**Kick-off memo: camera-guided robotic lawn mower with a roofed charging dock**

We sell garden machines through our own web shop. Owners of small gardens want a mower that they can unpack and start the same day, without burying a boundary wire. We plan 50,000 a year at a middle price. Cost matters, but a returned machine costs us more than a slightly dearer part.

What it has to do:

- Keep a lawn of 300 m² cut by itself, with 50 minutes of mowing on a charge, and go home to charge.
- Cut a strip at least 140 mm wide. The owner sets the height by hand, at least from 25 to 45 mm, and the cut stays level.
- Climb a 15° bank.
- Pass between beds and under shrubs: no more than 380 mm wide and 270 mm high.
- Weigh no more than 8 kg, so that one hand can carry it. Mower and dock together stay under 12 kg, before packing.
- The dock, roof shut, fits a space 720 mm long, 570 mm wide and 400 mm high. Owners must reach the controls while the mower is parked.
- A hand leaning on the roof's front edge with 100 N leaves no lasting bend.
- Live outdoors all season, in sun and rain, and be hosed clean. The electrics are protected to IP45.
- Meet IEC 60335-2-107. The blades stand still within 2 s of a stop command or of being lifted.

It travels by courier, so the packed product must survive a drop of 800 mm. Owners change blades and battery themselves with common hand tools. We want to post a scuffed outer part to a customer instead of taking the machine back.

Processes, materials and suppliers are open. Please come back with a layout, the main sizes and an honest list of what still needs testing.

## Design

## What 300 m² and a 15° bank ask for

At 0.3 m/s with a 160 mm cut, 50 minutes covers 0.3 × 0.16 × 3,000 = 144 m². With a third lost to overlap, the lawn takes about three charges.

I budget 35 W on average, so a run needs 35 × 0.83 = 29 Wh. Five 18650 cells in series give 18 V × 2 Ah = 36 Wh. Four would hold 29 Wh and leave nothing in reserve.

The mower weighs 6.7 kg. The bank pulls back with 6.7 × 9.81 × sin 15° = 17 N, and I assume 10 N of drag in grass. Each wheel then needs 27 × 0.094 / 2 = 1.3 N m. The bought 36 mm gearmotor gives 1.5 N m rated and 4 N m peak.

## Where the wheels and the disc go

| Choice | Taken | Alternative, and why it loses |
|---|---|---|
| Running gear | Two driven rear wheels, one front caster | Four driven wheels scrub the turf in every turn and need two more drives |
| Disc | On the centreline, 110 mm ahead of the axle | Moved 60 mm sideways to cut nearer the edge, its blades run into a drive wheel |
| Height setting | Parallel links | A single 90 mm arm tilts by asin(15/90) = 9.6° at either end, so one edge of the cut drops 13 mm |
| Docking | Tail first | Nose first puts the contacts beside camera and caster, and the mower must leave blind |
| Roof | Hinged at the rear | A loose roof must be put down somewhere each time |

The centred disc has a price: the blades stop 83 mm short of the mower's widest point, so a strip stays uncut along walls.

The wheels are 188 mm across, 280 mm apart, with two staggered rows of 24 spikes. The caster hangs on one bent 8 mm stainless rod. With the whole mower on it, 66 N × 44 mm / 50 mm³ gives 58 MPa at the outer of its two upper bends.

## A level cut and a quick stop

Upper and lower links, both 90 mm long, carry the deck. A finger on the upper link rests on a face cam under the dial. Seven notches, 45° apart, give 20 to 50 mm in steps of 5. The deck can rise off the cam to 60 mm over a bump.

Three hinged blades swing back from a stone. A 48 mm motor drives the disc directly at 3,000 rpm; 0.12 N m × 314 rad/s is 38 W. With about 0.1 kg of disc and hub, braking at 0.2 N m takes ½ × 0.1 × 0.066² × 314 / 0.2 = 0.34 s, a little more with the blades.

The stop button is a flap on two trunnions. It lifts a magnet off two Hall switches, so it needs no hole into the electrics. The caster's stem drops 8 mm when the nose is lifted and is sensed in the same way.

## One dry room

Tub and lid enclose the mower's boards and most of its leads. A 3 mm silicone cord in a groove 2.3 mm deep is squeezed by 23%, under 14 screws. The cam's shaft runs through a chimney with its own gasket, the caster's stem ends under a soft boot, and each gearmotor sits in a mount with O-rings and a shaft seal. The blade motor is a sealed type and stays outside, under a hood. The battery has its own bay behind a gasketed hatch.

The covers above therefore need no seals and may have holes.

## Backing onto two contacts

A wire loop under the dock plate guides two coils on the main board, so the mower can steer in backwards. Two brass studs in the tail meet two spring leaves on the tower. The leaves are 20 mm wide against studs of 9 mm, which forgives a crooked approach. At the nominal parking position they only just touch. The force comes from the last push, which a rib on the contact head ends after 1.7 mm.

## A roof held by its rear edge

Two bent tubes, 30 × 10 × 2 mm, carry the roof and leave the front open. Shut, its rails rest on the hinge blocks. Open, it stands upright with its weight past the pins, and handle, dial and keys are free.

With 100 N on the front edge, each rail takes 50 N × 518 mm / 212 mm³ = 122 MPa, before the roof's own weight. The arm, at its crossbar hole, sees 50 × 591 / 230 = 130 MPa. Near a corner one side takes nearly all 100 N: up to 244 MPa in the rail and 260 MPa in the arm. Both are S355, which yields at 355 MPa; an arm of S235 would stay bent. The rails are 15 mm deep, because at 10.5 mm they have only 104 mm³ and would see 500 MPa.

The hinge blocks are still open. Near a corner the front wall of one block has to bear 100 × 579 / 33 = 1,750 N from the rail's two edges, and the pin behind it nearly as much. Wall and pin have to be worked out for that. So does the roof's moulding, which reaches 98 mm past the rails' front ends and must carry the hand back to them.

The arms' feet reach forward to below the roof's front edge, on ears of the dock plate, so a hand there can't tip the dock. Feet that end 276 mm behind that edge would leave it to the plate and its pegs to keep the dock's rear down.

## Materials and tools for 50,000 a year

At this volume moulds and press tools pay for themselves, and bosses, hooks and seats come with the shape.

| Pieces | Material | Process, and what it asks |
|---|---|---|
| Skirt, panels, top cover, handle, tail, bumper, tower, roof | ASA, for sun | Injection moulded, mostly 2.5 to 3 mm walls, drafted |
| Tub, lid | PC-ABS | Injection moulded, side cores for mount pockets and window |
| Motor mounts, links, brackets, blade disc, crossbar, hinge blocks | PA6-GF30 | Injection moulded, side cores where links, brackets and hinge blocks have cross holes |
| Drive wheels, deck carrier, guard, hood | PP-GF30 | Injection moulded |
| Tyres | TPE | Moulded over their wheels |
| Dock plate | PP | Injection moulded, ribbed below |
| Cam, stem bushes | Acetal | Injection moulded, for sliding |
| Blades | Stainless 420 | Stamped, hardened, ground on both edges |
| Contact leaves | Stainless 301, nickel plated | Stamped and formed |
| Roof rails | S355 | Progressive die, powder coated |
| Roof arms | S355 tube | One bend, drilled, powder coated |
| Hinge pins | C10C | Cold headed |
| Disc hub | Aluminium 6061 | Turned, drilled |

Motors, battery, camera, vision module, O-rings, shaft seals and screws are bought.

## Leads that move or get unplugged

The blade motor's lead has a slack loop for the deck's travel. Keypad and rain sensor plug into sealed sockets on top of the lid, so the top cover comes off without opening the dry room.

## Building and repairing

The tub is the base. Drives, caster and deck go in first, then the boards; the lid closes the room. Tail, skirt, top cover and handle follow, then dial, battery, disc and wheels.

The owner changes a blade with one socket screw and the battery behind two hatch screws. The bumper comes off with four screws from below. A side panel is slower, because its screws are inside the skirt: dial, handle, top cover and skirt come off first.

For the parcel, two hinge pins free the roof, so that its long overhang does not load the hinges in a drop.

## Against the brief

| Target | Verdict |
|---|---|
| Same-day start, no boundary wire | To be tested: the camera has to tell lawn from bed and find the way home |
| 300 m², 50 minutes | To be tested; 36 Wh against 29 Wh needed. The pack allows 43 W on average, and the disc at its rated load alone draws 41 W. If thick grass takes the average above 43 W, the pack needs cells of more than 2 Ah |
| Strip of 140 mm | Met: 160 mm |
| 25 to 45 mm, level | Met: 20 to 50 mm on parallel links. On hard, flat ground the caster lifts the nose 2 mm, which tilts the cut by about 0.5° at every height |
| 15° bank | To be tested: torque suffices, but grip on wet grass and balance are unproven |
| 380 mm wide, 270 mm high | Met: 327 and 236 mm |
| 8 kg; 12 kg with dock | Mower met at 6.7 kg. Together to be weighed: 11.7 kg with the dock's 5.0 kg an estimate |
| Dock 720 × 570 × 400 mm | Met: 643 × 513 × 345 mm |
| Controls reachable when parked | Met, roof open |
| 100 N on the roof edge | Missed: by calculation rails, arms and feet hold a hand in the middle and near a corner, but the hinge blocks and the roof's moulding are open. The roof is no seat |
| All season in sun and rain | To be tested: the covers are ASA, but dock plate, wheels, crossbar and hinge blocks need grades stabilised against sunlight |
| IP45 | Mower and dock to be tested. The dock's tower is not sealed and a lacquer would not be enough, so its board is potted, has sealed plugs and is replaced whole |
| Blades still in 2 s | Stop button and lifted nose to be tested; about 0.4 s expected once the stop is sensed. Should the controller fail, a gate cuts the bridges after 1 s but doesn't brake, so a brake that works without the controller has to be worked out. Missed for a lift by the handle: it has to show in the wheels' currents, which is unproven and fails down a 9° bank, where pull and drag cancel. The drive wheels need a lift sensor of their own. Their mounts are bolted fast to the tub, so its travel, and a seal that follows it, have to be worked out |
| IEC 60335-2-107 | Missed with that lift by the handle; the rest to be tested, above all reach to the blades |
| 800 mm drop | To be tested with the carton |
| Owner changes blades and battery | Met, but each blade screw needs fresh thread lock. Without it a blade can fly off, so spare blades come with new, ready-coated screws |
| Outer parts by post | Met, though side panels take patience |
| Middle price | Not costed; pieces, tools and assembly have to be priced before release |

Two further risks need lawn trials: the force on the charging contacts, and collision sensing. The bumper is rigid, and a jump in wheel current or a jolt has to reveal an obstacle.

The drive wheels' lift sensor, a brake that works without the controller, and hinge blocks and a roof moulding proven for a hand anywhere on the front edge are not yet in the model that follows. All of them hold up its release.

design.py (build123d, millimetres) builds the pieces and their assembly, and ends with product, the parts list, where each made piece names the folder of its shop programs. Its other words: bodies: what moves as one, the first standing still; joins: how the copies of a body hold; joints: a tree, each at 0 in the pose drawn; after: joints that move first; loose: taken away before the rest moves; flexible: thin and springy; stops: copies that meet at the end of a range; loops: pins that close a linkage; followers: pushed along until they touch; springs: their two ends; cables: drawn only; order: each copy with the way it comes from, and how far; show: about six seconds of the product at work; bends: pressed aside as the other moves; yearly: how many are made in a year; spec: the ratings, loads, sizes and flows of such a product; turn: leaves its place by turning; drives: what moves each axis; tools: tool points with their payload. Part 1 of 4:

FILE: design.py
"""Camera-guided robotic lawn mower, parked on its roofed charging dock.

The origin lies on the floor under the drive axle. The nose points to -x, the dock's tower stands at +x.
"""
import functools
import math

from build123d import *


# ---------------------------------------------------------------- general
WALL = 2.5  # mouldings
CASE_WALL = 3  # tub and lid
RIB = 1.5
DRAFT = 1  # degrees
FINE_DRAFT = 0.6  # ribs, bosses and bores
SHUT_DRAFT = 3.5  # where steel shuts on steel
GAP = 0.5  # between covers
FAR = 500  # reach of cutting bodies
SIDES = (-1, 1)
SCREW_D, SCREW_L = 3.5, 13  # thread-forming housing screw
BOSS_D, PILOT_D, CLEAR_D, PILOT_DEPTH = 7.2, 2.8, 4, 12
CUP_D = 10.5  # sunk seat of a screw head
SMALL_D, SMALL_L = 2.9, 9.5  # thread-forming screw for boards and small pieces
SMALL_BOSS_D, SMALL_PILOT_D, SMALL_CLEAR_D, SMALL_DEPTH = 6, 2.3, 3.3, 9
M3_CLEAR, M4_CLEAR = 3.4, 4.5
MOTOR_GROMMET, LEAD_GROMMET, GROMMET_LIP = (16, 4), (11, 2), 1.8  # the hole, which lets the plug through, and the lead
PORT_D, PORT_FACE, PORT_TAIL, PLUG_H, PLUG_L = 10, 3, 12, 11, 18  # sealed M8 panel socket, and its angled plug

# ---------------------------------------------------------------- axes
PLATE_TOP, STUD_H = 9, 2
GROUND = PLATE_TOP + STUD_H  # the drive wheels stand on the studs
WHEEL_R, WHEEL_W, WHEEL_Y = 94, 40, 140
AXLE_Z = GROUND + WHEEL_R
DISC_X = -110
CUT_R, CUT_HEIGHT, CUT_SPAN, CUT_FLOAT = 80, 35, 15, 25  # set to 35; the dial gives 20 to 50, the deck floats to 60
BLADE_Z = GROUND + CUT_HEIGHT
PIVOT_X, LINK_L, LINK_Y = -245, 90, 66
LOWER_Z, UPPER_Z = 112, 140  # parallelogram
DIAL_X, DIAL_SWING, DIAL_STEP = -178, 135, 45
STEM_X, TRAIL, CASTER_R, CASTER_W, CASTER_DROP = -265, 22, 37, 40, 8
CASTER_Z = PLATE_TOP + CASTER_R
STOP_X, STOP_PIVOT_X, STOP_RIM = -38, 2, 220  # the button rocks about a line level with its rim
HINGE_X, HINGE_Z, ROOF_OPEN = 205, 206, 82.2  # upright, with its weight 11 degrees past the pins

# ---------------------------------------------------------------- skirt and side panels
SKIRT_Z = 62
SIDE_AT, SIDE_TAPER, SIDE_LEAN = (-200, 124, 130), 0.06, 0.1  # the flat of the skirt's side, on which the panel lies
SKIRT_ROWS = [  # z, nose x, proud of the side, corner radius, bow radius, drop of the inner crease
    (SKIRT_Z - 4, -353.4, 4.6, 66, 380, 0), (71, -352.5, 5.5, 66, 380, 1), (77, -347, 0, 59, 380, 1),
    (126, -345, 0, 54, 380, 0.6), (163, -325, 0, 42, 340, 0.6), (220, -317, 0, 24, 330, 0)]
SEAM = [(-FAR, 193), (-298, 192), (-280, 201), (-200, 207), (-120, 209.5), (-66, 209.5), (-64, 206.5),
        (0, 205), (50, 198), (90, 189), (97, 184.5), (FAR, 177.5)]  # lower edge of the top cover: x, z
ARCH_R, ARCH_FOOT_X, ARCH_START, ARCH_END = 104, -107, 175, 112  # the wheel arch runs between these angles
DECK_OPENING = [(20, 112, 4), (-78, 112, 6), (-92, 96, 6), (-250, 96, 6), (-266, 105, 6), (-305.5, 50, 20)]
SKIRT_SCREWS = [(x, s * 88) for x in (-232, -108) for s in SIDES]
SCOOP_ROWS = [(140, -349, 36), (166, -311, 46), (225, -309.5, 52)]  # camera scoop: z, back x, half width at the back
SCOOP_FLARE = 0.9
VIEW_Z, VIEW_W, VIEW_H = 177, 56, 17
PLAQUE_HALF, PLAQUE_TOP, PLAQUE_PROUD = 61, 121, 1.2
LEDGE = [(-105, 120, 1), (-105, 163, 3), (-142, 163, 12), (-226, 132, 20), (-226, 120, 1)]  # shields the wheel
LEDGE_TOP, LEDGE_FLOOR, LEDGE_RIM, LEDGE_SPLIT = 73, 64.5, 3.6, -190  # hollow from below ahead of the split, from above behind it
FIN = [(122, SKIRT_Z), (161.5, SKIRT_Z), (160.5, 73), (147, 100), (128, 119), (122, 119)]  # y, z
SKIRT_RIBS = [(0, -336), (32, -335), (64, -331), (92, -320)]  # y, x of the inner edge
PANEL_BASE = [(-44, -53, 26), (72, -53, 26), (116, 77, 20), (-108, 68, 24)]  # in the side's flat: along, up, radius
PANEL_ROWS = [(0, 0, -1, 1), (4, 0.3, 0.4, 1), (15, 12, 0.9, 0.5), (16.5, 15, 1, 0.3)]  # height, inset; the inner crease's share of the wall in each
PANEL_WALL = 2.8
PANEL_SCOOP = [(-61, 26, 3), (85, 26, 3), (96, 60, 4), (-78, 55, 4)]
PANEL_SCOOP_FLOOR = [(-49, 32, 2), (77, 32, 2), (82, 46, 2), (-57, 43, 2)]
PANEL_SCOOP_DEPTH = 4.5
PANEL_SCREWS = [(-42, 0), (62, 0), (12, -28)]

# ---------------------------------------------------------------- top cover, handle, tail
CROWN = [(-345, 200), (-300, 211.5), (-224, 220.5), (-142, 225.5), (-60, 227), (0, 224), (60, 216), (120, 204), (170, 190)]
CROWN_HALF, SHOULDER_HALF, SHOULDER_DROP, COVER_WALL = 74, 142, 14, 3
COVER_PLAN, COVER_REAR_BOW = [(140, 104, 14), (104, 136, 8), (-63, 128.5, 4), (-68, 125, 4), (-309, 114, 14, 330)], 460
GLOSS_PLAN, GLOSS_PROUD = [(-70, 70, 6), (-298, 62, 14, 300)], 0.8
DIAL_D, DIAL_TOP, DIAL_FLOOR, DIAL_CAP_D, DIAL_GRIPS = 69, 231, 214, 46, 8
DIAL_SCREWS = [(DIAL_X, s * 16) for s in SIDES]
TICK_R, TICK_L, TICK_W, TICK_DEPTH, INDEX_R = 32, 1.5, 1, 0.4, (38, 44)  # the dial's scale, and its index on the top cover
DETENT_R, DETENT_Z, DIAL_LUG = 22.5, 219, 7
PLUNGER_D, PLUNGER_L, PLUNGER_BALL, PLUNGER_STROKE, BALL_PROUD, NOTCH_DEPTH = 6, 7, 5, 1.5, 1.2, 0.8  # a notch holds 0.2 N m, four times the deck's pull
PLUNGER_AT = (DIAL_X - DETENT_R, 0, DETENT_Z + NOTCH_DEPTH - BALL_PROUD)
STOP_PLAN = [(24, 46, 5), (-24, 38, 10)]
STOP_TOP, STOP_FLOOR, STOP_WALL = 241, 212, 2
STOP_SWING = round(math.degrees(math.asin((STOP_RIM - STOP_FLOOR) / (STOP_PIVOT_X - STOP_X - STOP_PLAN[1][0]))), 2)  # 5 mm at its middle
STOP_ARM_HALF, STOP_RIB_Y, STOP_REST_X, STOP_REST_Z, TRUNNION_D, TRUNNION_Y = 12, 9, 28, 214.5, 5, 18
STOP_SPRINGS, SPRING_POST = [(STOP_X, s * 24) for s in SIDES], (10, 6.6, 5)  # outside, bore, height
MAGNET_D, MAGNET_H, MAGNET_X, MAGNET_Z = 6, 3, 40, 196  # its south pole gives 24 mT at the Hall switches, 5 mT when pressed
SPRING_D, SPRING_WIRE, SPRING_L = 13, 0.8, STOP_TOP - STOP_WALL - STOP_FLOOR
KEYPAD_X, KEYPAD_SIZE, KEYPAD_FLOOR, KEY_PITCH, KEYPAD_LEAD = -104, (20, 48), 224, 28, (-96, 14)  # half sizes
HANDLE_ROWS = [(190, -12, 168, 58, 86), (250, -9, 164, 44, 64)]  # z, front x, rear x, half width in front and behind
HANDLE_PROFILE = [(-30, 233), (134, 247), (183, 225)]  # x, z
HANDLE_TIP, HANDLE_HEEL = (164, 232), (122, 200)
HANDLE_SCREWS = [(x, s * y, z) for x, y, z in ((16, 30, 224.5), (84, 44, 214)) for s in SIDES]  # x, y, seat
RAIN_X, RAIN_Y, RAIN_Z, RAIN_LEAD, PLUG_HOLE = 64, 9, 237, (44, 34), 16
TAIL_Z, TAIL_X = 118, 150
TAIL_ROWS = [(TAIL_Z - 6, 0, 154), (160, 1, 142), (195, 3, 128)]  # z, set back, half width
TAIL_EDGE = ((106, TAIL_Z), (96, 188))  # front edge of the corner fins: x, z
TAIL_INNER, LEAD_NOTCH = [(126, 63, 10), (84, 120, 1), (0, 120, 1)], [(116, 82, 2), (116, 88, 2), (100, 89.2, 2), (100, 80.8, 2)]
TAIL_GATE = (149.6, 0, 121.5)  # a level pad on which the sprue is cut off
TAIL_SCREWS = [(x, s * y) for x, y in ((132, 32), (111.5, 93)) for s in SIDES]
CONTACT_Y, CONTACT_Z, CONTACT_PAD_X, CONTACT_PAD_T, CONTACT_D, CONTACT_H, CONTACT_L = 24, 131, 148, 3.8, 9, 2.5, 11
CONTACT_SEAT_D = CONTACT_D + 2  # stands out of the leaning wall, so that a stud's head bears all round
CONTACT_NECK = (5, 2.4)  # a square that holds the stud against its nut: across, long
BUMPER_Z, BUMPER_BOW = 68, 420
BUMPER_PLAN = [(143, 120, 40), (118, 163, 6), (60, 163, 1)]
BUMPER_ROWS = [(BUMPER_Z, 0, -1, 1), (98, 0.8, 0, 1), (112, 4, 0.4, 1), (TAIL_Z, 9, 1, 0.5)]  # z, inset; the inner crease's share of the wall in each
BUMPER_INNER = [(130, 64, 30), (104, 112, 6), (104, 180, 1), (0, 180, 1)]
BUMPER_SCREWS = [(x, s * y) for x, y in ((136.5, 59), (112, 127)) for s in SIDES]
BUMPER_RIB_PITCH, BUMPER_CELL, BUMPER_CELLS_HALF = 20, 11, 110

# ---------------------------------------------------------------- chassis
RIM_Z, FLANGE_T, FLANGE_W, LID_TOP, LID_FLANGE_T, LID_LIP = 145, 5.3, 13, 194, 3, 4
FLANGE_RELIEF = (5, 11)  # cored from above between these distances from the wall
TUB_PLAN = [(124, 62, 10), (96, 100, 14), (-268, 100, 22), (-304, 48, 22)]
BELLY_Z, REAR_FLOOR_Z, FRONT_FLOOR_Z, CORNER_Z = 80, 88, 106, 112
BELLY_R = 34
FRONT_RELIEF = [(-53, 82, 8), (-39, 86, 4), (-39, 130, 1), (-340, 130, 1)]
CORNER_RELIEF = [(140, 38, 1), (140, 130, 1), (42, 130, 1), (42, 101, 4), (74, 78, 10), (110, 64, 6), (116, 46, 4)]
CORNER_RIBS, CORNER_NOTCH = [(46, 97), (94, 97), (109, 78), (72, 78)], (101.9, 87)
RECESS, RECESS_TOP = [(-58, 80, 10), (-262, 80, 4), (-262, 53, 4), (-232, 53, 6)], 173
CASTER_RECESS, CASTER_SEAT, CASTER_PAD = (24, 40, 12), 113, (-282, -240, 19)
TOWER_TOP, TOWER_D, BUSH_D, BUSH_L, BUSH_FLANGE = 148, 17.5, 11.3, 12, (15, 1)  # caster's stem
BUSH_LAND, BUSH_PRESS, BUSH_PLAY = 2.6, 0.08, 0.3  # pressing in takes 0.05 of the play
BOOT_BORE, BOOT_WALL, BOOT_ENDS = 16.4, 1.8, (140, 169)  # shuts the stem off from the dry room
HATCH, HATCH_TAPER, HATCH_SCREWS, GASKET_T, GASKET_W = (69, 120, 42), (106, 36), [(112, s * 25) for s in SIDES], 1.4, 4
TONGUE_X, TONGUE_HALF, TONGUE_Z, POCKET_X = 66, 12, (84.3, 86.3), (63, 68.5)  # hooks the hatch's front edge
BAY, BATTERY, PAD_HALF, PAD_T, PAD_Y = (88, 11.5, 35), (21, 68, 103), (8, 9), 2, 22  # the bay's middle x and half sizes
BATTERY_Z, GASKET_Z, BAY_CORNER = 84, REAR_FLOOR_Z - GASKET_T, 3  # the pack: 92.5 of cells, 8.5 of board and contacts, 2 of case
BAY_TOP = BATTERY_Z + BATTERY[2] + PAD_T
SOCKET_X, SOCKET_HALF, SOCKET_H, SOCKET_PITCH = 86, (7, 9), 7.2, 4  # off the bay's middle, so the pack mates one way only
HUMP, HUMP_CEILING = (58, 106, 38.6), BAY_TOP + CASE_WALL + SOCKET_H + 0.2  # the lid's room for the bay and its socket
FOOT_Y, FOOT_SOLE, FOOT_H, FOOT_RAMPS = (44, 63), (100, 109), 6, (13, 8)
LABEL, LABEL_DEPTH = (24, 58, 54), 0.5
VENT_AT, VENT_D, VENT_DEPTH, VENT_CHANNEL = (62, -64), 20, 3, [(68, -58), (79, -50), (79, -40)]
USB_AT, USB_RECESS, USB_DEPTH, USB_MOUTH, USB_EAR_Y, USB_EAR_Z = (-34, 52), (12.2, 25), 4, (4, 7.5), 16, 96
COLLAR_HALF, COLLAR_Y, SLEEVE_Y = 34.6, (89, 113), 110
SEAL_D, SEAL_INSET, GROOVE_W, GROOVE_DEPTH = 3, -1, 3.8, 2.3
LID_SCREWS = [(131.5, 0), (-311.5, 0), *((x, s * y) for x, y in ((121, 79), (60, 107.5), (-50, 107.5), (-130, 107.5), (-210, 107.5), (-292, 78.5)) for s in SIDES)]
CHIMNEY_D, CHIMNEY_TOP = 24, LID_TOP - CASE_WALL - 2
BOARD, BOARD_Z, BOARD_T = (-50, 70, 95), 130, 1.6  # main board: front x, rear x, half width
BOARD_SCREWS = [(x, s * 90) for x in (-45, 65) for s in SIDES]
BOARD_PLUGS = {"battery": (60, 0), "left motor": (60, -54), "right motor": (60, 54), "blade motor": (-40, 50), "charge": (36, -85),
               "vision": (-42, -62), "lift": (-42, -42), "stop": (-42, -24), "keypad": (-42, -2), "rain": (-42, 18), "usb": (-14, 85)}
VISION_AT, VISION_HALF, VISION_Z = (-212, 0), (17, 32), 184
VISION_SCREWS = [(VISION_AT[0] + a * 13, s * 28) for a in SIDES for s in SIDES]
HEAT_PLATE, HEAT_PLATE_T, HEAT_PIPS, HEAT_PIP_D = (-250, -120, -76, 22), 0.8, [(x, -64) for x in (-238, -132)], 4  # spreads the module's 2 W with 10 K of rise
SPREADER, HEAT_PAD_T = (14, 21, 3.5), 1.5  # the module's own: half sizes and height
HALL_HALF, HALL_SCREW_Y, HALL_LEAD_X, HALL_BOARDS = (8, 20), 14, 5, {"stop": (MAGNET_X - 1.5, 189), "lift": (STEM_X, 173)}  # x, z of the top
CAMERA_X, CAMERA_TILT, CAMERA_EAR_Y, CAMERA_EAR_Z, PANE = -284, 15, 24, 183, (31, 11, 1.5)
MOTOR_LEAD_AT, TUB_GROMMETS = (-78, 52, RECESS_TOP + CASE_WALL), [(86, s * 87, CORNER_Z + CASE_WALL) for s in SIDES]
LID_PORTS = [(-25, s * 66, LID_TOP) for s in SIDES]  # for the keypad and the rain electrodes

# ---------------------------------------------------------------- wheel drives
GEAR_Y, GEAR_D, GEAR_L, MOTOR_L, GEAR_PCD, GEAR_BOSS = 122, 36, 40, 46, 28, (17, 2)
SHAFT_D, SHAFT_HEXAGON, SHAFT_SEAL_W = 10, 8, 5
SPIGOT_D, SPIGOT_Y, BARREL_D, BARREL_Y, MOUNT_HALF, MOUNT_T, MOUNT_SCREW = 42, 103, 60, 135, 31.4, 3, 25
MOUNT_RING, GEAR_RING, PILOT_RING = (SPIGOT_D, 2, 1.6), (33, 1.5, 1.15), (19, 1.5, 1.15)  # O-rings: bore, cord, depth of the seat
TYRE_R, RIM_R, SPIKES, SPIKE_ROOT, SPIKE_TIP = 84, 80.5, 24, 5, 1.8
WEB_Z, WHEEL_WALL, HUB_D, HUB_ENDS, WHEEL_RIBS = 6.5, 3.5, 15, (-4, 8), 12
CAP_D, CAP_SEAT, CAP_BEAD, CAP_BEAD_H = 51, 18.5, 0.45, 2
CAP_T, CAP_TABS, CAP_TAB_W, CAP_TAB_T = 1.8, 4, 6, 1  # a cap's bead sits on tabs that spring
DISH = [(79.2, 19), (79.1, 21), (76.5, 21.3), (76, 20.8), (75.2, 21.4), (50, 23), (0, 23.4)]  # wheel cover: r, z
DISH_WALL, DISH_SCOOP, DISH_BOW, DISH_BANK = 2, (57, 23, 7), 130, 8  # the scoop's half length, half height at its ends, corner
DISH_SCREWS, DISH_GATE_R = (3, 17), 24.5  # count, radius

# ---------------------------------------------------------------- caster
ROD_D, ROD_BEND, ROD_SIDE, ROD_KNEE_Z, ROD_TOP, ROD_TAP = 8, 12, 38, 92, TOWER_TOP + BUSH_FLANGE[1] + CASTER_DROP, 10
CASTER_HUB, BEARING = 14, (8, 10.6, 16, 5)  # half length; 688: bore, inner ring, outside, width
CASTER_CORE = [(33, 0), (32.6, 12), (31.5, CASTER_W / 2)]  # r, z
CASTER_TREAD = [(CASTER_R, 0), (36.2, 10), (34.8, 17), (33, CASTER_W / 2)]
CASTER_GROOVES, CASTER_GROOVE, CASTER_RING = 20, (3, 1.2), (17, 19.4, 1.2)
COLLAR_D, COLLAR_L, COLLAR_PLAY, COLLAR_PIN, COLLAR_PIN_Z = 14, 6, 0.03, 2, 2.6
STEM_COLLAR_Z, ROD_CHAMFER = CASTER_SEAT - BUSH_FLANGE[1] - COLLAR_L, 0.5
RING_MAGNET = (10, 4, 3)  # its south pole gives 22 mT at the Hall switch, 5 mT when the caster hangs

# ---------------------------------------------------------------- cutting deck
DECK_X = PIVOT_X + LINK_L
DECK_Z, TOWER_REACH = 68, RECESS_TOP - CUT_FLOAT  # the towers meet the roof of the recess at the end of the float
LINK_W, LINK_EYE, BEAM_X, BEAM_W = 10, 12, 30, 14
CHEEK_HALF, CHEEK_GAP = 8.8, 5.3
CAM_R, CAM_W, CAM_BASE_Z, CAM_WRAP = 20, 3.6, 122, 150
FOLLOWER_X, FOLLOWER_R, FOLLOWER_DROP, FINGER_W = 47.5, 2.5, 5, 6.4  # from the pivot
CAM_RISE = CUT_SPAN * FOLLOWER_X / LINK_L
CAM_SHAFT_D, CAM_KEY_D, CAM_KEY_FLAT, CAM_KEY_TOP = 16, 10, 3.8, 206
BRACKET_X, BRACKET_TOP, BRACKET_FOOT, BRACKET_PEG_X, BRACKET_SCREW_Y = (-13, 8), 152.5, 3.5, -2.5, 20  # from the pivot
BRACKET_SCREWS = [(PIVOT_X + BRACKET_PEG_X, s * LINK_Y + t * BRACKET_SCREW_Y) for s in SIDES for t in SIDES]
CARRIER_PLAN = [(-68, 70, 8), (-140, 74, 4), (-163, 74, 3), (-163, 38, 6), (-149, 28, 6)]
BLADE_MOTOR_D, BLADE_MOTOR_L, BLADE_MOTOR_PCD, SPINDLE_D, SPINDLE_STEP_D, SPINDLE_FLAT = 48, 46, 34, 8, 10, 3.5
HOOD_D, HOOD_Z, HOOD_TOP, HOOD_SCREW_R = 56, 81, 126, 34.5
GUARD, GUARD_NOTCH_R, GUARD_SKIRT_Z, GUARD_RAIL_W, GUARD_HOLE = (-227, -58, 108), 71, 45, 13, 46
GUARD_SCREWS = [(x, s * y) for x, y in ((-77, 60), (-150, 44)) for s in SIDES]
GUARD_STOP_X, GUARD_STOP_Y = (-76, -64), 86  # the deck's rear stops
DISC_R, DISC_Z, DISH_R, DISH_Z, DISC_PCD, DISC_PILOT_D = 66, 48.5, (30, 41), 54, 27, 12
HUB_FLANGE_D, HUB_FLANGE_T, HUB_NECK = 36, 7, (14, 2.5)
LENS_AT, LENS_R, LENS_HALF = 90, 44, 43  # a curved rib round each blade's pivot: its centre from the axis, radius, half angle
BLADES, BLADE_PIVOT_R, BLADE_W, BLADE_T, BLADE_HEEL, BLADE_HOLE, BLADE_BEVEL = 3, 57, 16, 0.6, 8, 5.2, 20
BLADE_TIP = round(math.sqrt(CUT_R**2 - (BLADE_W / 2) ** 2) - BLADE_PIVOT_R, 1)
SHOULDER_D, SHOULDER_L, INSERT_L = 5, 1, 5

# ---------------------------------------------------------------- dock
PLATE_PLAN = [(256, 128, 16), (92, 221.5, 30), (-371, 221.5, 62, 1100)]
PLATE_WALL, PLATE_STEP = 2.8, 0.8
PLATE_LINE = [(-FAR, 3.5), (-386, 3.5), (-320, PLATE_TOP - PLATE_STEP), (50, PLATE_TOP - PLATE_STEP), (130, 11.4), (FAR, 11.4)]  # border and ramp: x, z
FIELD = [(270, 240, 1), (10, 240, 1), (-32, 188, 30), (-313, 188, 36)]  # stands one step above the border
PLATE_BEVEL, PLATE_BEVEL_SIZE = ((100, 217), (256, 128)), (16, 4.5)
STUD_D, STUD_PITCH, STUD_LANE, RAMP_LANE = 4.6, (14.5, 17), (78, 176), 68
STUD_X, BORDER_STUDS_Y, RAMP_STUDS = (-296, 44), (199, 212), [(-328, 206), (-342, 198), (-356, 180), (-369, 130)]  # rows on the ramp: x, half length
PEG_HOLES = [(x, s * y) for x, y in ((-271, 155), (-65, 153), (231, 112)) for s in SIDES]
PEG_SEAT_D, PEG_D = 23, 12
PLATE_RIBS_X, PLATE_RIBS_Y = (-300, -240, -180, -120, -30, 0, 60, 120), (20, 75, 130, 185)
PLINTH, PLINTH_TOP = [(255, 86, 5), (162, 86, 8)], 44
DOCK_BOARD_AT, DOCK_BOARD_HALF, DOCK_PLUGS = (214, 0, 53), (22, 36), {"supply": (4, -29), "leaves": (-15, 0), "loop": (4, 29)}
DOCK_SCREWS = [(a * 17, s * 31) for a in SIDES for s in SIDES]  # from the board's middle
SUPPLY_AT, SUPPLY_NOTCH = (214, -56, PLINTH_TOP - PLATE_WALL), ((128, -176), (141, -199))  # the adapter's lead comes in under the plate
GUIDE_LOOP, GUIDE_WIRE, GUIDE_Z, GUIDE_HOLE = (-315, 180, 100), 1.6, 2.2, (214, 54)  # front x, rear x, half width
EAR_T, EAR_X, EAR_Y = 3, (-364, 66), 248  # lies under the arm, as far forward as the roof's edge
TOWER_ROWS = [  # z, front x, rear x, half width, radius; the inner crease's share of the wall down and in
    (PLINTH_TOP, 181, 252, 81, 7, 1, 1), (168, 184, 239, 71, 7, 0.1, 1), (178, 184.5, 237, 68, 8, 0.5, 0.9),
    (185, 186, 234, 62, 9, 0.8, 0.6), (189, 189, 229, 52, 9, 1, 0.2)]
TOWER_PAD = (209, 15, 42, 0.5)  # middle x, half sizes, depth
LATCH_X, LATCH_Z, LATCH_W, LATCH_H, LATCH_T, BARB = 210, 55, 10, 16, 1.8, 0.7
TAB_X, TAB_Y, TAB_Z, TAB_W, TAB_RIB_X = 254, -52, 52, 15, 243
HEAD_X, HEAD_Z, HEAD_HALF, HEAD_SCREW_Y, HEAD_STOP = 164, 121, (49, 17), 42, 5.8
LEAF_T, LEAF_W, LEAF_R, LEAF_Z, LEAF_FOOT, LEAF_RISE, LEAF_NOSE, LEAF_TAIL = 0.2, 20, 2, 112, (-5, 6), 50, 90, 3
ARM_Y, ARM_W, ARM_T, ARM_WALL, ARM_EDGE = 237, 30, 10, 2, 2.5  # steel tube 30 x 10
ARM_FRONT, ARM_X, ARM_TOP, ARM_BEND = -370, 227, 215, 50
ARM_HOLES, ARM_HOLE_D, ARM_SPARE = (-63, 43, 149), 13, (140, 5)  # the small hole in the upright: z, size
BAR_ROWS = [(203, 260, 140, 165), (234, 246, 132, 160), (256, 239, 128, 155)]  # crossbar: y, rear x, bottom, top
BAR_FRONT, BAR_BOLT_Z, BAR_EAR_T, BAR_EAR_TOP, BAR_RIB_PITCH = 246, 172, 3, 181.5, 60
BAR_GUSSET, BAR_GUSSET_X = [(221, 155, 1), (221, 181, 2), (214, 181, 4), (197, 155, 1)], 233.5  # y, z, radius; shallow, so that the open roof clears it
BLOCK_Z, BLOCK_FRONT, BLOCK_SEAT, BLOCK_CHEEK, BLOCK_PIN_Z = 182, (187, 175), -22.5, 4, 194
BLOCK_CORNER, BLOCK_MARKS = 8, [(201, 218, 11, 8.6), (203, 194, 11, 8.6), (193, 203, 7, 0)]  # rings and a dimple in the right cheek: x, z, outside, inside
PIN_D, PIN_HEAD, PIN_GROOVE, CLIP_T, PIN_TIP = 5, (9, 1.8), 4, 0.7, 2
ROOF_AT, ROOF_SLOPE, ROOF_WALL = (-61, 0, 293), 7.8, 3
ROOF_ROWS = [  # height, front x, rear x, half width, front radius, rear radius, bow of sides and front; the inner crease's share of the wall down and in
    (-16, -296, 314, 252, 76, 45, 0, 2200, 1, 1), (-2, -295.6, 313.6, 251.6, 76, 45, 0, 2200, 0.8, 1),
    (9, -270, 298, 190, 62, 48, 4000, 2200, 1, 0.2), (17.5, -252, 286, 142, 52, 52, 1900, 2200, 1, 0.1)]
ROOF_HOLLOW = [(18, -240, 274, 131, 42, 42, 1900, 2200), (12, -186, 232, 96, 22, 22, 480, 2200)]
ROOF_SCREWS_X, ROOF_SCREW_Y, ROOF_CUP_D, RAIL_TOP = (-185, 0, 185), 237, 14, -5.5
GRILLE_X, GRILLE_PITCH, GRILLE_LENGTHS, GRILLE_W, GRILLE_R = -18, 14, (200, 196, 188, 174, 156), 7, 68
ROOF_RIBS_X, ROOF_RIBS_Y, ROOF_RIB_Z = (-150, -50, 50, 150), (-70, 0, 70), 2
RAIL_W, RAIL_T, RAIL_H, RAIL_FRONT = 23, 2, 15, -205
RAIL_LUG = [(HINGE_Z - ARM_TOP - WALL, 13), (0, 9, 3), (9, 6, 5), (9, -9, 8), (-8, -9, 6), (-19, 0, 6)]  # gooseneck, from the hinge pin: along, up, radius


# ================================================================ drawing aids
def slope(degrees):
    return math.tan(math.radians(degrees))


def polar(r, degrees):
    return r * math.cos(math.radians(degrees)), r * math.sin(math.radians(degrees))


def both(half, rear_bow=0):
    """The corners of a symmetric plan from those of its +y half, listed from the rear to the front."""
    half = [(*c, 0)[:4] for c in half]
    bows = [rear_bow] + [c[3] for c in half]
    return half + [(x, -y, r, bows[i]) for i, (x, y, r, _) in reversed(list(enumerate(half)))]


def oblong(x0, x1, y0, y1, r):
    return [(x1, y0, r), (x1, y1, r), (x0, y1, r), (x0, y0, r)]


def outline(corners, z=0, inset=0):
    """A smooth closed wire round corners (x, y, radius[, radius of the bowed side that follows]), anticlockwise."""
    points, count, arcs = [Vector(c[0], c[1], z) for c in corners], len(corners), []
    right = lambda v: Vector(v.Y, -v.X).normalized()
    for i, p in enumerate(points):
        a, b = right(p - points[i - 1]), right(points[(i + 1) % count] - p)
        turn, mitre = math.copysign(1, a.cross(b).Z), (a + b) / (1 + a.dot(b))
        r = turn * max(corners[i][2] - turn * inset, 0.4)
        arcs.append((p - mitre * (inset + r), r))
    sides = []
    for i, (c0, r0) in enumerate(arcs):
        (c1, r1), out = arcs[(i + 1) % count], right(points[(i + 1) % count] - points[i])
        if bow := (*corners[i], 0)[3]:
            bow, span = bow - inset, (c1 - c0).length
            along = ((bow - r0) ** 2 - (bow - r1) ** 2 + span**2) / (2 * span)
            centre = c0 + (c1 - c0) * (along / span) - right(c1 - c0) * math.sqrt((bow - r0) ** 2 - along**2)
            n0, n1 = (c0 - centre).normalized(), (c1 - centre).normalized()
            sides.append((n0, n1, Edge.make_three_point_arc(c0 + n0 * r0, centre + (n0 + n1).normalized() * bow, c1 + n1 * r1)))
        else:
            sides.append((out, out, Edge.make_line(c0 + out * r0, c1 + out * r1)))
    edges = []
    for i, (c, r) in enumerate(arcs):
        a, b = sides[i - 1][1], sides[i][0]
        edges += [Edge.make_three_point_arc(c + a * r, c + (a + b).normalized() * r, c + b * r), sides[i][2]]
    return Wire(edges)


def lofted(rows):
    """A solid with a crease at each row (corners, z, inset)."""
    return Solid.make_loft([outline(*row) for row in rows], ruled=True)


def tapered(corners, z0, z1, inset=0, draft=DRAFT):
    """A plan at z0, narrowing by the draft toward z1."""
    return lofted([(corners, z0, inset), (corners, z1, inset + abs(z1 - z0) * slope(draft))])


def post(at, d, z0, z1, draft=FINE_DRAFT):
    """A round boss or hole, d across at z0, narrowing by the draft toward z1."""
    base = Plane((at[0], at[1], z0), x_dir=(1, 0, 0), z_dir=(0, 0, z1 - z0))
    if not draft:
        return Solid.make_cylinder(d / 2, abs(z1 - z0), base)
    return Solid.make_cone(d / 2, d / 2 - abs(z1 - z0) * slope(draft), abs(z1 - z0), base)


def web(a, b, z0, z1, t=RIB, draft=FINE_DRAFT):
    """A straight rib from a to b, t thick at its edge z1 and thicker by the draft toward its root z0."""
    a, b = Vector(*a), Vector(*b)
    way = (b - a).normalized()
    side, grow = Vector(-way.Y, way.X), abs(z1 - z0) * slope(draft)
    ring = lambda z, g: Wire.make_polygon([p + way * (e * g) + side * (s * (t / 2 + g)) + Vector(0, 0, z) for p, e, s in ((a, -1, -1), (b, 1, -1), (b, 1, 1), (a, -1, 1))])
    return Solid.make_loft([ring(z0, grow), ring(z1, 0)], ruled=True)


def across(points, y0=-FAR, y1=FAR):
    """A side view (x, z) drawn through from y0 to y1."""
    return Solid.extrude(Face(Wire.make_polygon([(x, y0, z) for x, z in points])), (0, y1 - y0, 0))


def under(line, lift=0):
    """All that lies under a line (x, z) of the side view."""
    return across([(line[0][0], -FAR), *((x, z + lift) for x, z in line), (line[-1][0], -FAR)])


def slab(z0, z1):
    return Solid.make_box(2 * FAR, 2 * FAR, z1 - z0, Plane((-FAR, -FAR, z0)))


def turned(profile):
    """A profile (r, z) revolved about z."""
    return Solid.revolve(Face(Wire.make_polygon([(r, 0, z) for r, z in profile])), 360, Axis.Z)


def facing(origin, way):
    """Puts a piece's z axis along way."""
    return Location(Plane(origin, x_dir=(1, 0, 0) if abs(way[0]) < 0.9 else (0, 1, 0), z_dir=way))


def other_side(shape):
    return shape.mirror(Plane.XZ)


def pair(shape):
    return [shape, other_side(shape)]


def height(line, x):
    (x0, z0), (x1, z1) = next(s for s in zip(line, line[1:]) if s[1][0] >= x)
    return z0 + (z1 - z0) * (x - x0) / (x1 - x0)


def cup(at, seat, top, d=CUP_D):
    """A sunk screw seat: its wall, standing on seat, and what is taken out of it."""
    return post(at, d + 4, seat, top, -DRAFT), [post(at, d, seat + WALL, top + 20, -DRAFT), post(at, CLEAR_D, seat - 1, seat + WALL, 0)]


def rod(a, b, d):
    """A round bar or hole from a to b."""
    return Solid.make_cylinder(d / 2, math.dist(a, b), Plane(a, z_dir=Vector(b) - Vector(a)))


def square(half_x, half_y, r, at=(0, 0)):
    return oblong(at[0] - half_x, at[0] + half_x, at[1] - half_y, at[1] + half_y, r)


def ring_of(r, count, start=0, at=(0, 0)):
    return [(at[0] + x, at[1] + y) for x, y in (polar(r, start + 360 * k / count) for k in range(count))]


def sector(r0, r1, z0, z1, start, end):
    """A piece of a ring, narrowing by the draft toward z1."""
    lean = abs(z1 - z0) * slope(FINE_DRAFT)
    section = Face(Wire.make_polygon([(r0, 0, z0), (r1, 0, z0), (r1 - lean, 0, z1), (r0 + lean, 0, z1)]))
    return Solid.revolve(section, end - start, Axis.Z).rotate(Axis.Z, start)


# ================================================================ skirt and side panels
def side_y(x, z):
    return SIDE_AT[1] + SIDE_TAPER * (x - SIDE_AT[0]) - SIDE_LEAN * (z - SIDE_AT[2])


def side_plane(side):
    """The flat of the skirt's side, with z pointing out and y up."""
    return Plane((SIDE_AT[0], side * SIDE_AT[1], SIDE_AT[2]), x_dir=(-side, -SIDE_TAPER, 0), z_dir=(-SIDE_TAPER, side, SIDE_LEAN))


def skirt_row(row, inset):
    z, nose, proud, r, bow, drop = row
    front = nose + (bow - r) - math.sqrt((bow - r) ** 2 - (side_y(nose + r, z) + proud - r) ** 2)
    level = z - drop * inset / WALL
    return both([(x, side_y(x, level) + proud, *rest) for x, *rest in ((10, 5), (front, r, bow))]), level, inset


@functools.cache
def skirt_form(inset=0):
    return lofted([skirt_row(row, inset) for row in SKIRT_ROWS])


def scoop(grow=0):
    """The hollow in the nose through which the camera looks."""
    depth, rings = 50, []
    for z, back, half in SCOOP_ROWS:
        corners = [(back + grow, half + grow), (back - depth, half + grow + depth * SCOOP_FLARE)]
        rings.append(Wire.make_polygon([(x, y, z - 0.6 * grow) for x, y in corners + [(x, -y) for x, y in reversed(corners)]]))
    return Solid.make_loft(rings, ruled=True)


def skirt_edge():
    """All that lies under the skirt's lower edge and in the wheel arch."""
    start, middle, end = (Vector(x, -FAR, AXLE_Z + z) for x, z in (polar(ARCH_R, a) for a in (ARCH_START, 140, ARCH_END)))
    rest = [(end.X + 3, 260), (FAR, 260), (FAR, 0), (-FAR, 0), (-FAR, SKIRT_Z), (ARCH_FOOT_X, SKIRT_Z)]
    lines = Wire.make_polygon([end, *((x, -FAR, z) for x, z in rest), start], close=False)
    return Solid.extrude(Face(Wire([Edge.make_three_point_arc(start, middle, end), *lines.edges()])), (0, 2 * FAR, 0))


def skirt_view():
    return facing((SCOOP_ROWS[1][1] + 5, 0, VIEW_Z), (-1, 0, 0)) * tapered(square(VIEW_W / 2, VIEW_H / 2, 3), 0, 110, draft=-DRAFT)


def panel_holes(side):
    spots = [side_plane(side).from_local_coords((-side * u, v, 0)) for u, v in PANEL_SCREWS]
    return [rod(p - (0, side * 4, 0), p + (0, side * 120, 0), M4_CLEAR) for p in spots]


def skirt_ledge():
    """The ledge and fin that keep things out of the drive wheel."""
    with BuildPart() as ledge:
        add(lofted([(LEDGE, SKIRT_Z - 1, 0), (LEDGE, LEDGE_TOP - 4, 0.3), (LEDGE, LEDGE_TOP, 2.6)]))
        hollow = [(x + 8 * (x > -110), y - 12 * (y < 125), r) for x, y, r in LEDGE]
        add(tapered(hollow, LEDGE_FLOOR, LEDGE_TOP + 1, LEDGE_RIM, -2) & tapered(oblong(LEDGE_SPLIT, -80, 90, 180, 1), SKIRT_Z, LEDGE_TOP + 2, draft=-2), mode=Mode.SUBTRACT)
        with BuildSketch(Plane.YZ.offset(ARCH_FOOT_X - 6)):
            Polygon(*FIN, align=None)
        fin = extrude(amount=12, mode=Mode.PRIVATE)
        add(fin & across([(ARCH_FOOT_X - LEDGE_RIM, SKIRT_Z), (-90, SKIRT_Z), (-90, 125), (-ARCH_R - 2, 125)]))
    return ledge.part


def make_skirt():
    with BuildPart() as skirt:
        add(skirt_form() & under(SEAM, -GAP))
        add(scoop(), mode=Mode.SUBTRACT)
        plaque = lofted([skirt_row(row, -PLAQUE_PROUD) for row in ((SKIRT_ROWS[1][0], *SKIRT_ROWS[2][1:]), SKIRT_ROWS[3])])
        add(plaque & tapered(oblong(-400, -300, -PLAQUE_HALF, PLAQUE_HALF, 1), SKIRT_Z, PLAQUE_TOP))
        add(pair(skirt_ledge()))
        add(pair(tapered(LEDGE, SKIRT_Z - 2, LEDGE_TOP - 3, WALL) & tapered(oblong(-240, LEDGE_SPLIT - WALL, 100, 160, 1), SKIRT_Z - 3, LEDGE_TOP)), mode=Mode.SUBTRACT)
        # the room inside, with the ribs of the nose left standing
        ribs = [web((-360, y), (x, y), SKIRT_ROWS[4][0], SKIRT_Z + 2, 1, 0.5) for y, x in {(s * y, x) for y, x in SKIRT_RIBS for s in SIDES}]
        add((skirt_form(WALL) & under(SEAM, -GAP - WALL)).cut(scoop(WALL), *ribs), mode=Mode.SUBTRACT)
        # the top is open but for a flange with four screw seats
        seats = [cup(at, LID_TOP, height(SEAM, at[0]) - GAP - 1) for at in SKIRT_SCREWS]
        add([wall for wall, _ in seats])
        tongues = [tapered(square(11, 22, 10, (x, y * 1.12)), 180, 240, draft=0) for x, y in SKIRT_SCREWS]
        add(tapered(both(DECK_OPENING), 186, 230, draft=0).cut(*tongues), mode=Mode.SUBTRACT)
        add([*(hole for _, holes in seats for hole in holes), skirt_edge(), skirt_view(), *panel_holes(-1), *panel_holes(1)], mode=Mode.SUBTRACT)
    return skirt.part


def panel_form(inset=0):
    top = PANEL_ROWS[-1][0] - inset
    body = lofted([(PANEL_BASE, h - inset * abs(down), step + inset * inward) for h, step, down, inward in PANEL_ROWS])
    return body - lofted([(PANEL_SCOOP_FLOOR, top - PANEL_SCOOP_DEPTH, -0.3 * inset), (PANEL_SCOOP, top + 0.3, -0.3 * inset)])


def make_left_panel():
    with BuildPart() as panel:
        add(panel_form())
        add(panel_form(PANEL_WALL), mode=Mode.SUBTRACT)
        ceiling = PANEL_ROWS[-1][0] - PANEL_WALL
        add([post(at, BOSS_D - 0.6, 0, ceiling + 1, -FINE_DRAFT) for at in PANEL_SCREWS])
        add([post(at, PILOT_D, 0, ceiling) for at in PANEL_SCREWS], mode=Mode.SUBTRACT)
    return panel.part


def make_right_panel():
    left = make_left_panel()
    with BuildPart() as panel:
        mirror(left, Plane.YZ)
    return panel.part


# ================================================================ top cover, handle and tail
@functools.cache
def crown(lift=0):
    """All that lies under the top surface: a curved back with a shoulder falling to each side."""
    def section(y, drop):
        line = [(x, y, z + lift - drop) for x, z in CROWN]
        foot = Wire.make_polygon([line[-1], (line[-1][0], y, 120), (line[0][0], y, 120), line[0]], close=False)
        return Wire([Edge.make_spline(line), *foot.edges()])

    stations = ((-SHOULDER_HALF, SHOULDER_DROP), (-CROWN_HALF, 0), (CROWN_HALF, 0), (SHOULDER_HALF, SHOULDER_DROP))
    return Solid.make_loft([section(y, drop) for y, drop in stations], ruled=True)


def cover_wells(grow=0):
    """Wells of the height dial, the keypad and the stop button, and under the handle the trough and slots for the button's arm and trunnions."""
    return [post((DIAL_X, 0), DIAL_D + 2 + 2 * grow, DIAL_FLOOR - grow, 240, -DRAFT),
            tapered(square(*KEYPAD_SIZE, 6, (KEYPAD_X, 0)), KEYPAD_FLOOR - grow, 240, -0.4 - grow, -DRAFT),
            Pos(STOP_X, 0, 0) * tapered(both(STOP_PLAN), STOP_FLOOR - grow, 240, -0.6 - grow, -DRAFT),
            tapered(oblong(STOP_X, MAGNET_X + 10, -STOP_ARM_HALF, STOP_ARM_HALF, 3), STOP_FLOOR - grow, 240, -0.3 - grow, -DRAFT),
            tapered(square(TRUNNION_D / 2, TRUNNION_Y, 0.5, (STOP_PIVOT_X, 0)), STOP_RIM - TRUNNION_D / 2 - 0.1 - grow, 240, -0.1 - grow, -FINE_DRAFT)]


def cover_form(inset=0):
    return (tapered(both(COVER_PLAN, COVER_REAR_BOW), 170 - inset, 240, inset - 0.6) & crown(-inset)).cut(*cover_wells(min(inset, WALL)))


def make_top_cover():
    plunger, (outside, bore, high) = PLUNGER_AT, SPRING_POST
    with BuildPart() as cover:
        add(cover_form())
        add((tapered(both(GLOSS_PLAN), 205, 240) & crown(GLOSS_PROUD)).cut(*cover_wells()))
        add(cover_form(COVER_WALL), mode=Mode.SUBTRACT)
        add(under(SEAM), mode=Mode.SUBTRACT)
        # in the dial's well: its end stop and the seat of the detent
        add(Pos(DIAL_X, 0, 0) * sector(DETENT_R - 2, DETENT_R + 2, DIAL_FLOOR, DETENT_Z - 1, DIAL_SWING + DIAL_LUG, 360 - DIAL_SWING - DIAL_LUG))
        add([post(plunger, PLUNGER_D + 3.6, DIAL_FLOOR, DETENT_Z - 1), post(plunger, PLUNGER_D + 3.6, DIAL_FLOOR, DETENT_Z - PLUNGER_L - 3)])
        add(post(plunger, PLUNGER_D - 0.09, DETENT_Z, plunger[2] - PLUNGER_L, 0), mode=Mode.SUBTRACT)
        index = [(DIAL_X + r, 0) for r in INDEX_R]
        add(web(*index, DIAL_TOP, height(CROWN, index[0][0]) + GLOSS_PROUD - TICK_DEPTH, TICK_W, SHUT_DRAFT), mode=Mode.SUBTRACT)
        # seats of the stop button's springs, pads on which its arm rests, and level pads under the handle's screws
        add([post(at, outside, STOP_FLOOR - 1, STOP_FLOOR + high) for at in STOP_SPRINGS] + [post((STOP_REST_X, s * STOP_RIB_Y), 4, STOP_FLOOR - 1, STOP_REST_Z) for s in SIDES])
        add([post(at, bore, STOP_FLOOR - WALL, STOP_FLOOR + high, -FINE_DRAFT) for at in STOP_SPRINGS], mode=Mode.SUBTRACT)
        add([post(at, 16.5, at[2] - 6.5, at[2]) & slab(0, FAR) - crown(-1) for at in HANDLE_SCREWS])
        add([post(at, 12, at[2] - 10, at[2] - WALL) for at in HANDLE_SCREWS], mode=Mode.SUBTRACT)
        holes = [((DIAL_X, 0), 18), ((MAGNET_X + 0.5, 0), MAGNET_D + 8), (KEYPAD_LEAD, PLUG_HOLE), (RAIN_LEAD, PLUG_HOLE), *((at, CLEAR_D) for at in DIAL_SCREWS + HANDLE_SCREWS)]
        add([post(at, d, 200, 230, 0) for at, d in holes], mode=Mode.SUBTRACT)
    return cover.part


def make_keypad():
    with BuildPart() as keypad:
        add(tapered(square(*KEYPAD_SIZE, 6), 0, 1, draft=0))
        add([post((-4, k * KEY_PITCH), 17, 1, 2, 40) for k in (-1, 0, 1)])
    return keypad.part


def make_stop_button():
    """A flap on two trunnions, which can't jam wherever it is struck. Pressing it lifts the magnet in its tail off the Hall switches."""
    form = lambda inset: Pos(STOP_X, 0, 0) * lofted([(both(STOP_PLAN), z - inset * down, step + inset * inward)
                                                     for z, step, down, inward in ((STOP_RIM, 0, 1, 1), (STOP_TOP - 3, 1.5, 0.4, 1), (STOP_TOP, 4, 1, 0.4))])
    rear, front = (STOP_X + corner[0] for corner in STOP_PLAN)
    ceiling, leg, (outside, bore, high) = STOP_TOP - STOP_WALL, (MAGNET_X, 0), SPRING_POST
    sole = under([(front, STOP_RIM + 0.4), (rear - 1, STOP_REST_Z), (rear, STOP_REST_Z - 1)])  # clears the well's floor when pressed
    ribs = [web((front + 1, s * STOP_RIB_Y), (MAGNET_X + 4, s * STOP_RIB_Y), ceiling + 1, STOP_REST_Z) - sole for s in SIDES]
    with BuildPart() as button:
        add(form(0))
        add(form(STOP_WALL).cut(*ribs), mode=Mode.SUBTRACT)
        add(tapered(oblong(rear - 1.5, MAGNET_X + 7, -STOP_ARM_HALF, STOP_ARM_HALF, 1), STOP_RIM, STOP_RIM + STOP_WALL))
        add([rib & slab(0, STOP_RIM + 1) for rib in ribs] + [web((MAGNET_X, -STOP_RIB_Y), (MAGNET_X, STOP_RIB_Y), STOP_RIM + 1, STOP_REST_Z + 0.5)])
        add([rod((STOP_PIVOT_X, -TRUNNION_Y, STOP_RIM), (STOP_PIVOT_X, TRUNNION_Y, STOP_RIM), TRUNNION_D), post(leg, MAGNET_D + 4, STOP_RIM + 1, MAGNET_Z - 1)])
        add([post(at, outside, ceiling + 1, ceiling - high) for at in STOP_SPRINGS])
        add([post(at, bore, ceiling - high, ceiling) for at in STOP_SPRINGS] + [post(leg, MAGNET_D + 0.1, MAGNET_Z, STOP_RIM + STOP_WALL, -FINE_DRAFT)], mode=Mode.SUBTRACT)
    return button.part


def make_stop_spring():
    with BuildPart() as spring:
        with BuildSketch():
            Circle(SPRING_D / 2)
            Circle(SPRING_D / 2 - SPRING_WIRE, mode=Mode.SUBTRACT)
        extrude(amount=SPRING_L)
    return spring.part


def handle_form(inset=0):
    rows = [(both([(rear, behind, 14), (front, ahead, 6)]), z, inset) for z, front, rear, ahead, behind in HANDLE_ROWS]
    return (lofted(rows) & under(HANDLE_PROFILE, -inset)) - tapered(square(9, RAIN_Y + 9, 8, (RAIN_X, 0)), RAIN_Z - inset, 250, -inset, -10)


def handle_edge():
    """What the handle stands on, and the opening for the fingers under its tail."""
    (x0, z0), (x1, z1) = HANDLE_HEEL, HANDLE_TIP
    return [crown(0.3), under([(2 * x0 - x1, 2 * z0 - z1), (2 * x1 - x0, 2 * z1 - z0)])]

def make_handle():
    with BuildPart() as handle:
        add(handle_form())
        add(handle_form(WALL), mode=Mode.SUBTRACT)
        for cutter in handle_edge():
            add(cutter, mode=Mode.SUBTRACT)
        seats = [cup(at, at[2], height(HANDLE_PROFILE, at[0]) - 1.2) for at in HANDLE_SCREWS]
        add([wall for wall, _ in seats])
        add([hole for _, holes in seats for hole in holes], mode=Mode.SUBTRACT)
        # two fingers close the slots of the stop button's trunnions
        finger = square(TRUNNION_D / 2 - 0.6, 1, 0.4, (STOP_PIVOT_X, TRUNNION_Y - 2.5))
        add(pair(tapered(finger, STOP_RIM + TRUNNION_D / 2 + 0.1, height(HANDLE_PROFILE, STOP_PIVOT_X) - 1, draft=-FINE_DRAFT)))
        add([post((RAIN_X, s * RAIN_Y), M3_CLEAR, RAIN_Z - 4, RAIN_Z + 1, 0) for s in SIDES], mode=Mode.SUBTRACT)
    return handle.part


def tail_floor(lift=0):
    """The tail cover's lower flange rises to the rear by its draft."""
    return [(x, TAIL_Z + lift + (x - TAIL_EDGE[0][0]) * slope(0.5)) for x in (0, 200)]


def tail_form(inset=0):
    rows = [(both([(TAIL_X - 15 - back, half - 38, 40), (TAIL_X - 35 - back, half, 6), (60, half + 2, 1)], BUMPER_BOW), z, inset) for z, back, half in TAIL_ROWS]
    return (lofted(rows) & under(SEAM, -GAP - inset)) - under(tail_floor(inset))


def tail_edge():
    """What lies ahead of the tail cover's front edge."""
    (x0, z0), (x1, z1) = TAIL_EDGE
    fins = across([(0, 2 * z0 - z1), (2 * x0 - x1, 2 * z0 - z1), (2 * x1 - x0, 2 * z1 - z0), (0, 2 * z1 - z0)])
    return fins.fuse(tapered(both(TAIL_INNER), 60, 240, draft=0), *pair(tapered(LEAD_NOTCH, TAIL_Z - 10, TAIL_Z + 10, draft=0)))


def tail_holes():
    """From above for the screws into the lid, from below for those of the bumper."""
    return [post(at, CLEAR_D, 178, 260, 0) for at in TAIL_SCREWS], [post(at, M4_CLEAR, TAIL_Z + 3.4, 60, 0) for at in BUMPER_SCREWS]


def make_tail_cover():
    pads = [facing((0, s * CONTACT_Y, CONTACT_Z), (1, 0, 0)) for s in SIDES]
    with BuildPart() as tail:
        add(tail_form())
        # ribs trap the bumper's nuts; level pads carry the charging studs
        traps = [facing((0, y + s * 4.4, TAIL_Z + 4), (1, 0, 0)) * tapered(square(0.7, 2.6, 0.4), x - 4, 150, draft=-FINE_DRAFT) for x, y in BUMPER_SCREWS for s in SIDES]
        seats = [pad * post((0, 0), 13, CONTACT_PAD_X - CONTACT_PAD_T, 150, -DRAFT) for pad in pads]
        add(tail_form(WALL).cut(*traps, *seats), mode=Mode.SUBTRACT)
        add([pad * post((0, 0), 12.4, CONTACT_PAD_X, 160, -DRAFT) for pad in pads], mode=Mode.SUBTRACT)
        add([pad * post((0, 0), CONTACT_SEAT_D, CONTACT_PAD_X, CONTACT_PAD_X - WALL, -DRAFT) for pad in pads])
        neck = tapered(square(CONTACT_NECK[0] / 2, CONTACT_NECK[0] / 2, 0.4), CONTACT_PAD_X - CONTACT_NECK[1] - 0.2, 150, -0.08, -FINE_DRAFT)
        add([pad * hole for pad in pads for hole in (post((0, 0), 4.2, 140, 150, 0), neck)], mode=Mode.SUBTRACT)
        add(facing(TAIL_GATE, (1, 0, 0)) * post((0, 0), 4, 0, -1.5, -10))
        add([tail_edge(), *(hole for holes in tail_holes() for hole in holes)], mode=Mode.SUBTRACT)
    return tail.part


def make_charge_stud():
    """Cold headed, with a square neck and a rolled M4 thread."""
    r, (neck, long) = CONTACT_D / 2, CONTACT_NECK
    with BuildPart() as stud:
        add(turned([(0, -CONTACT_L), (1.6, -CONTACT_L), (2, 0.4 - CONTACT_L), (2, 0), (r, 0), (r, CONTACT_H - 0.8), (r - 0.8, CONTACT_H), (0, CONTACT_H)]))
        with BuildSketch():
            RectangleRounded(neck, neck, 0.5)
        extrude(amount=-long)
    return stud.part


def bumper_form(inset=0):
    return lofted([(both(BUMPER_PLAN, BUMPER_BOW), z - inset * abs(down), step + inset * inward) for z, step, down, inward in BUMPER_ROWS])


def bumper_edge():
    return tapered(both(BUMPER_INNER), TAIL_Z + 40, BUMPER_Z - 10, -2, 3)


def make_bumper():
    plan, ceiling = both(BUMPER_PLAN, BUMPER_BOW), TAIL_Z - WALL
    inner = lambda t, way: tapered(plan, BUMPER_Z + 2, TAIL_Z, BUMPER_CELL + t, 0.5 * way)
    ys = range(-BUMPER_CELLS_HALF + BUMPER_RIB_PITCH // 2, BUMPER_CELLS_HALF, BUMPER_RIB_PITCH)
    with BuildPart() as bumper:
        add(bumper_form())
        cells = (inner(0, -1) - inner(1.2, 1)) & tapered(oblong(100, 200, -BUMPER_CELLS_HALF, BUMPER_CELLS_HALF, 1), BUMPER_Z, TAIL_Z + 1, draft=-0.5)
        ties = [web((120, y), (170, y), ceiling + 1, BUMPER_Z + 2, 1, 0.5) - inner(0.6, 0) for y in ys]
        ribs = [web((100, y), (170, y), ceiling + 1, ceiling - 16, 1.2) for y in ys[1::2]]
        ribs += [web((100, s * y), (140, s * (y + 8)), ceiling + 1, ceiling - 24, 1.2) for y in (112, 140) for s in SIDES]
        room = bumper_form(WALL) - cells
        add(room.cut(*ties).cut(*(r for r in ribs if all(abs(r.center().Y - y) > 6 for _, y in BUMPER_SCREWS))), mode=Mode.SUBTRACT)
        add([post(at, 9, TAIL_Z - 1, height(tail_floor(), at[0] - 4.5)) for at in BUMPER_SCREWS])
        add([bumper_edge(), *(post(at, M4_CLEAR, ceiling - 1, TAIL_Z + 1, 0) for at in BUMPER_SCREWS)], mode=Mode.SUBTRACT)
    return bumper.part


# ================================================================ drive wheel (z points outward)
def make_tyre():
    half, lean = WHEEL_W / 2, WHEEL_W / 2 * slope(FINE_DRAFT)
    steps = ((TYRE_R - 1, SPIKE_ROOT + 1.5), (TYRE_R + 2, SPIKE_ROOT - 1), (WHEEL_R, SPIKE_TIP))
    tooth = lambda z, g: Wire.make_polygon([(r - g, s * (w / 2 - g), z) for s in SIDES for r, w in steps[::-s]])
    with BuildPart() as tyre:
        add(turned([(RIM_R - lean, -half), (TYRE_R - lean, -half), (TYRE_R, 0), (TYRE_R - lean, half), (RIM_R - lean, half), (RIM_R, 0)]))
        for way, start in ((1, 0), (-1, 180 / SPIKES)):  # two staggered rows of spikes
            spike = Solid.make_loft([tooth(0, 0), tooth(way * half, lean)], ruled=True)
            with PolarLocations(0, SPIKES, start):
                add(spike)
    return tyre.part


def make_wheel():
    half, lean, back = WHEEL_W / 2, WHEEL_W / 2 * slope(FINE_DRAFT), WEB_Z - WHEEL_WALL
    edge, inside, bosses = DISH[0][1] - 0.3, RIM_R - WHEEL_WALL - 0.5, ring_of(DISH_SCREWS[1], DISH_SCREWS[0], 15)
    with BuildPart() as wheel:
        add(turned([(0, HUB_ENDS[0]), (HUB_D / 2, HUB_ENDS[0]), (HUB_D / 2 + 0.1, back), (inside, back), (inside + 0.4, -half), (RIM_R - lean, -half), (RIM_R, 0),
                    (RIM_R - lean * edge / half, edge), (inside + 0.3, edge), (inside, WEB_Z), (HUB_D / 2, WEB_Z), (HUB_D / 2, HUB_ENDS[1]), (0, HUB_ENDS[1])]))
        spokes = [web((HUB_D / 2 - 1, 0), (BARREL_D / 2 + 5, 0), back + 1, HUB_ENDS[0] + 1), web((BARREL_D / 2 + 4, 0), (inside + 1, 0), back + 1, 6 - half)]
        with PolarLocations(0, WHEEL_RIBS):
            add(spokes[1])
        with PolarLocations(0, WHEEL_RIBS // 2, 360 / WHEEL_RIBS):
            add(spokes[0])
        add([post(at, SMALL_BOSS_D, back + 1, WEB_Z - SMALL_DEPTH) for at in bosses])
        add([post(at, SMALL_PILOT_D, WEB_Z, WEB_Z - SMALL_DEPTH) for at in bosses], mode=Mode.SUBTRACT)
        add([post(at, 6, WEB_Z, WEB_Z - 0.6, 30) for at in ring_of(DISH_GATE_R, DISH_SCREWS[0])], mode=Mode.SUBTRACT)  # room for the stub of the cover's sprue
        with BuildSketch(Plane.XY.offset(HUB_ENDS[0])):  # fits the gearmotor's hexagon, 8 across flats
            RegularPolygon(SHAFT_HEXAGON / 2 + 0.06, 6, major_radius=False)
        extrude(amount=HUB_ENDS[1] - HUB_ENDS[0], mode=Mode.SUBTRACT)
    return wheel.part


def dish_form(inset=0):
    (r, z), (a, b, corner) = DISH[0], DISH_SCOOP
    face = [(r - 2, z - 1), (r - 2.1, z + 0.01), *((r, z - inset) for r, z in DISH[-2:])] if inset else DISH
    plan = [(a, -b, corner, 600), (a, b, corner, DISH_BOW), (-a, b, corner, 600), (-a, -b, corner, DISH_BOW)]
    hollow = lofted([(plan, CAP_SEAT - inset, DISH_BANK - 0.3 * inset), (plan, DISH[-1][1] + 0.5 - inset, -1 - 0.3 * inset)])
    return turned([(0, 10 - inset), (face[0][0] - 8, 10 - inset), *face]) - hollow


def cap_well(d, floor, top):
    """The well of a snap-in cap, with the groove for its bead."""
    r, groove, bead = d / 2, d / 2 + CAP_BEAD + 0.05, floor + CAP_BEAD_H
    return turned([(0, floor), (groove, floor), (groove, bead), (r, bead + 0.6), (r + 0.2, top), (0, top)])


def cap_tabs(d, foot, top):
    """Where a cap's tabs stand. Their flanks lean, so that the mould's halves shut on them."""
    tab = tapered(oblong(d / 2 - 4, d / 2 + 4, -CAP_TAB_W / 2, CAP_TAB_W / 2, 1), top - CAP_T, foot - 1, draft=SHUT_DRAFT)
    return [Rot(0, 0, 360 * k / CAP_TABS) * tab for k in range(CAP_TABS)]


def cap_form(d, foot, top):
    r, bead = d / 2 - 0.15, foot + CAP_BEAD_H
    full = turned([(r - CAP_TAB_T, foot), (r - 0.1, foot), (d / 2 + CAP_BEAD, bead - 0.1), (r, bead + 0.6), (r - 0.1, top - 0.5), (r - 0.6, top),
                   (0, top), (0, top - CAP_T), (r - CAP_TAB_T - 0.15, top - CAP_T)])
    return full - slab(foot - 1, top - CAP_T).cut(*cap_tabs(d, foot, top))
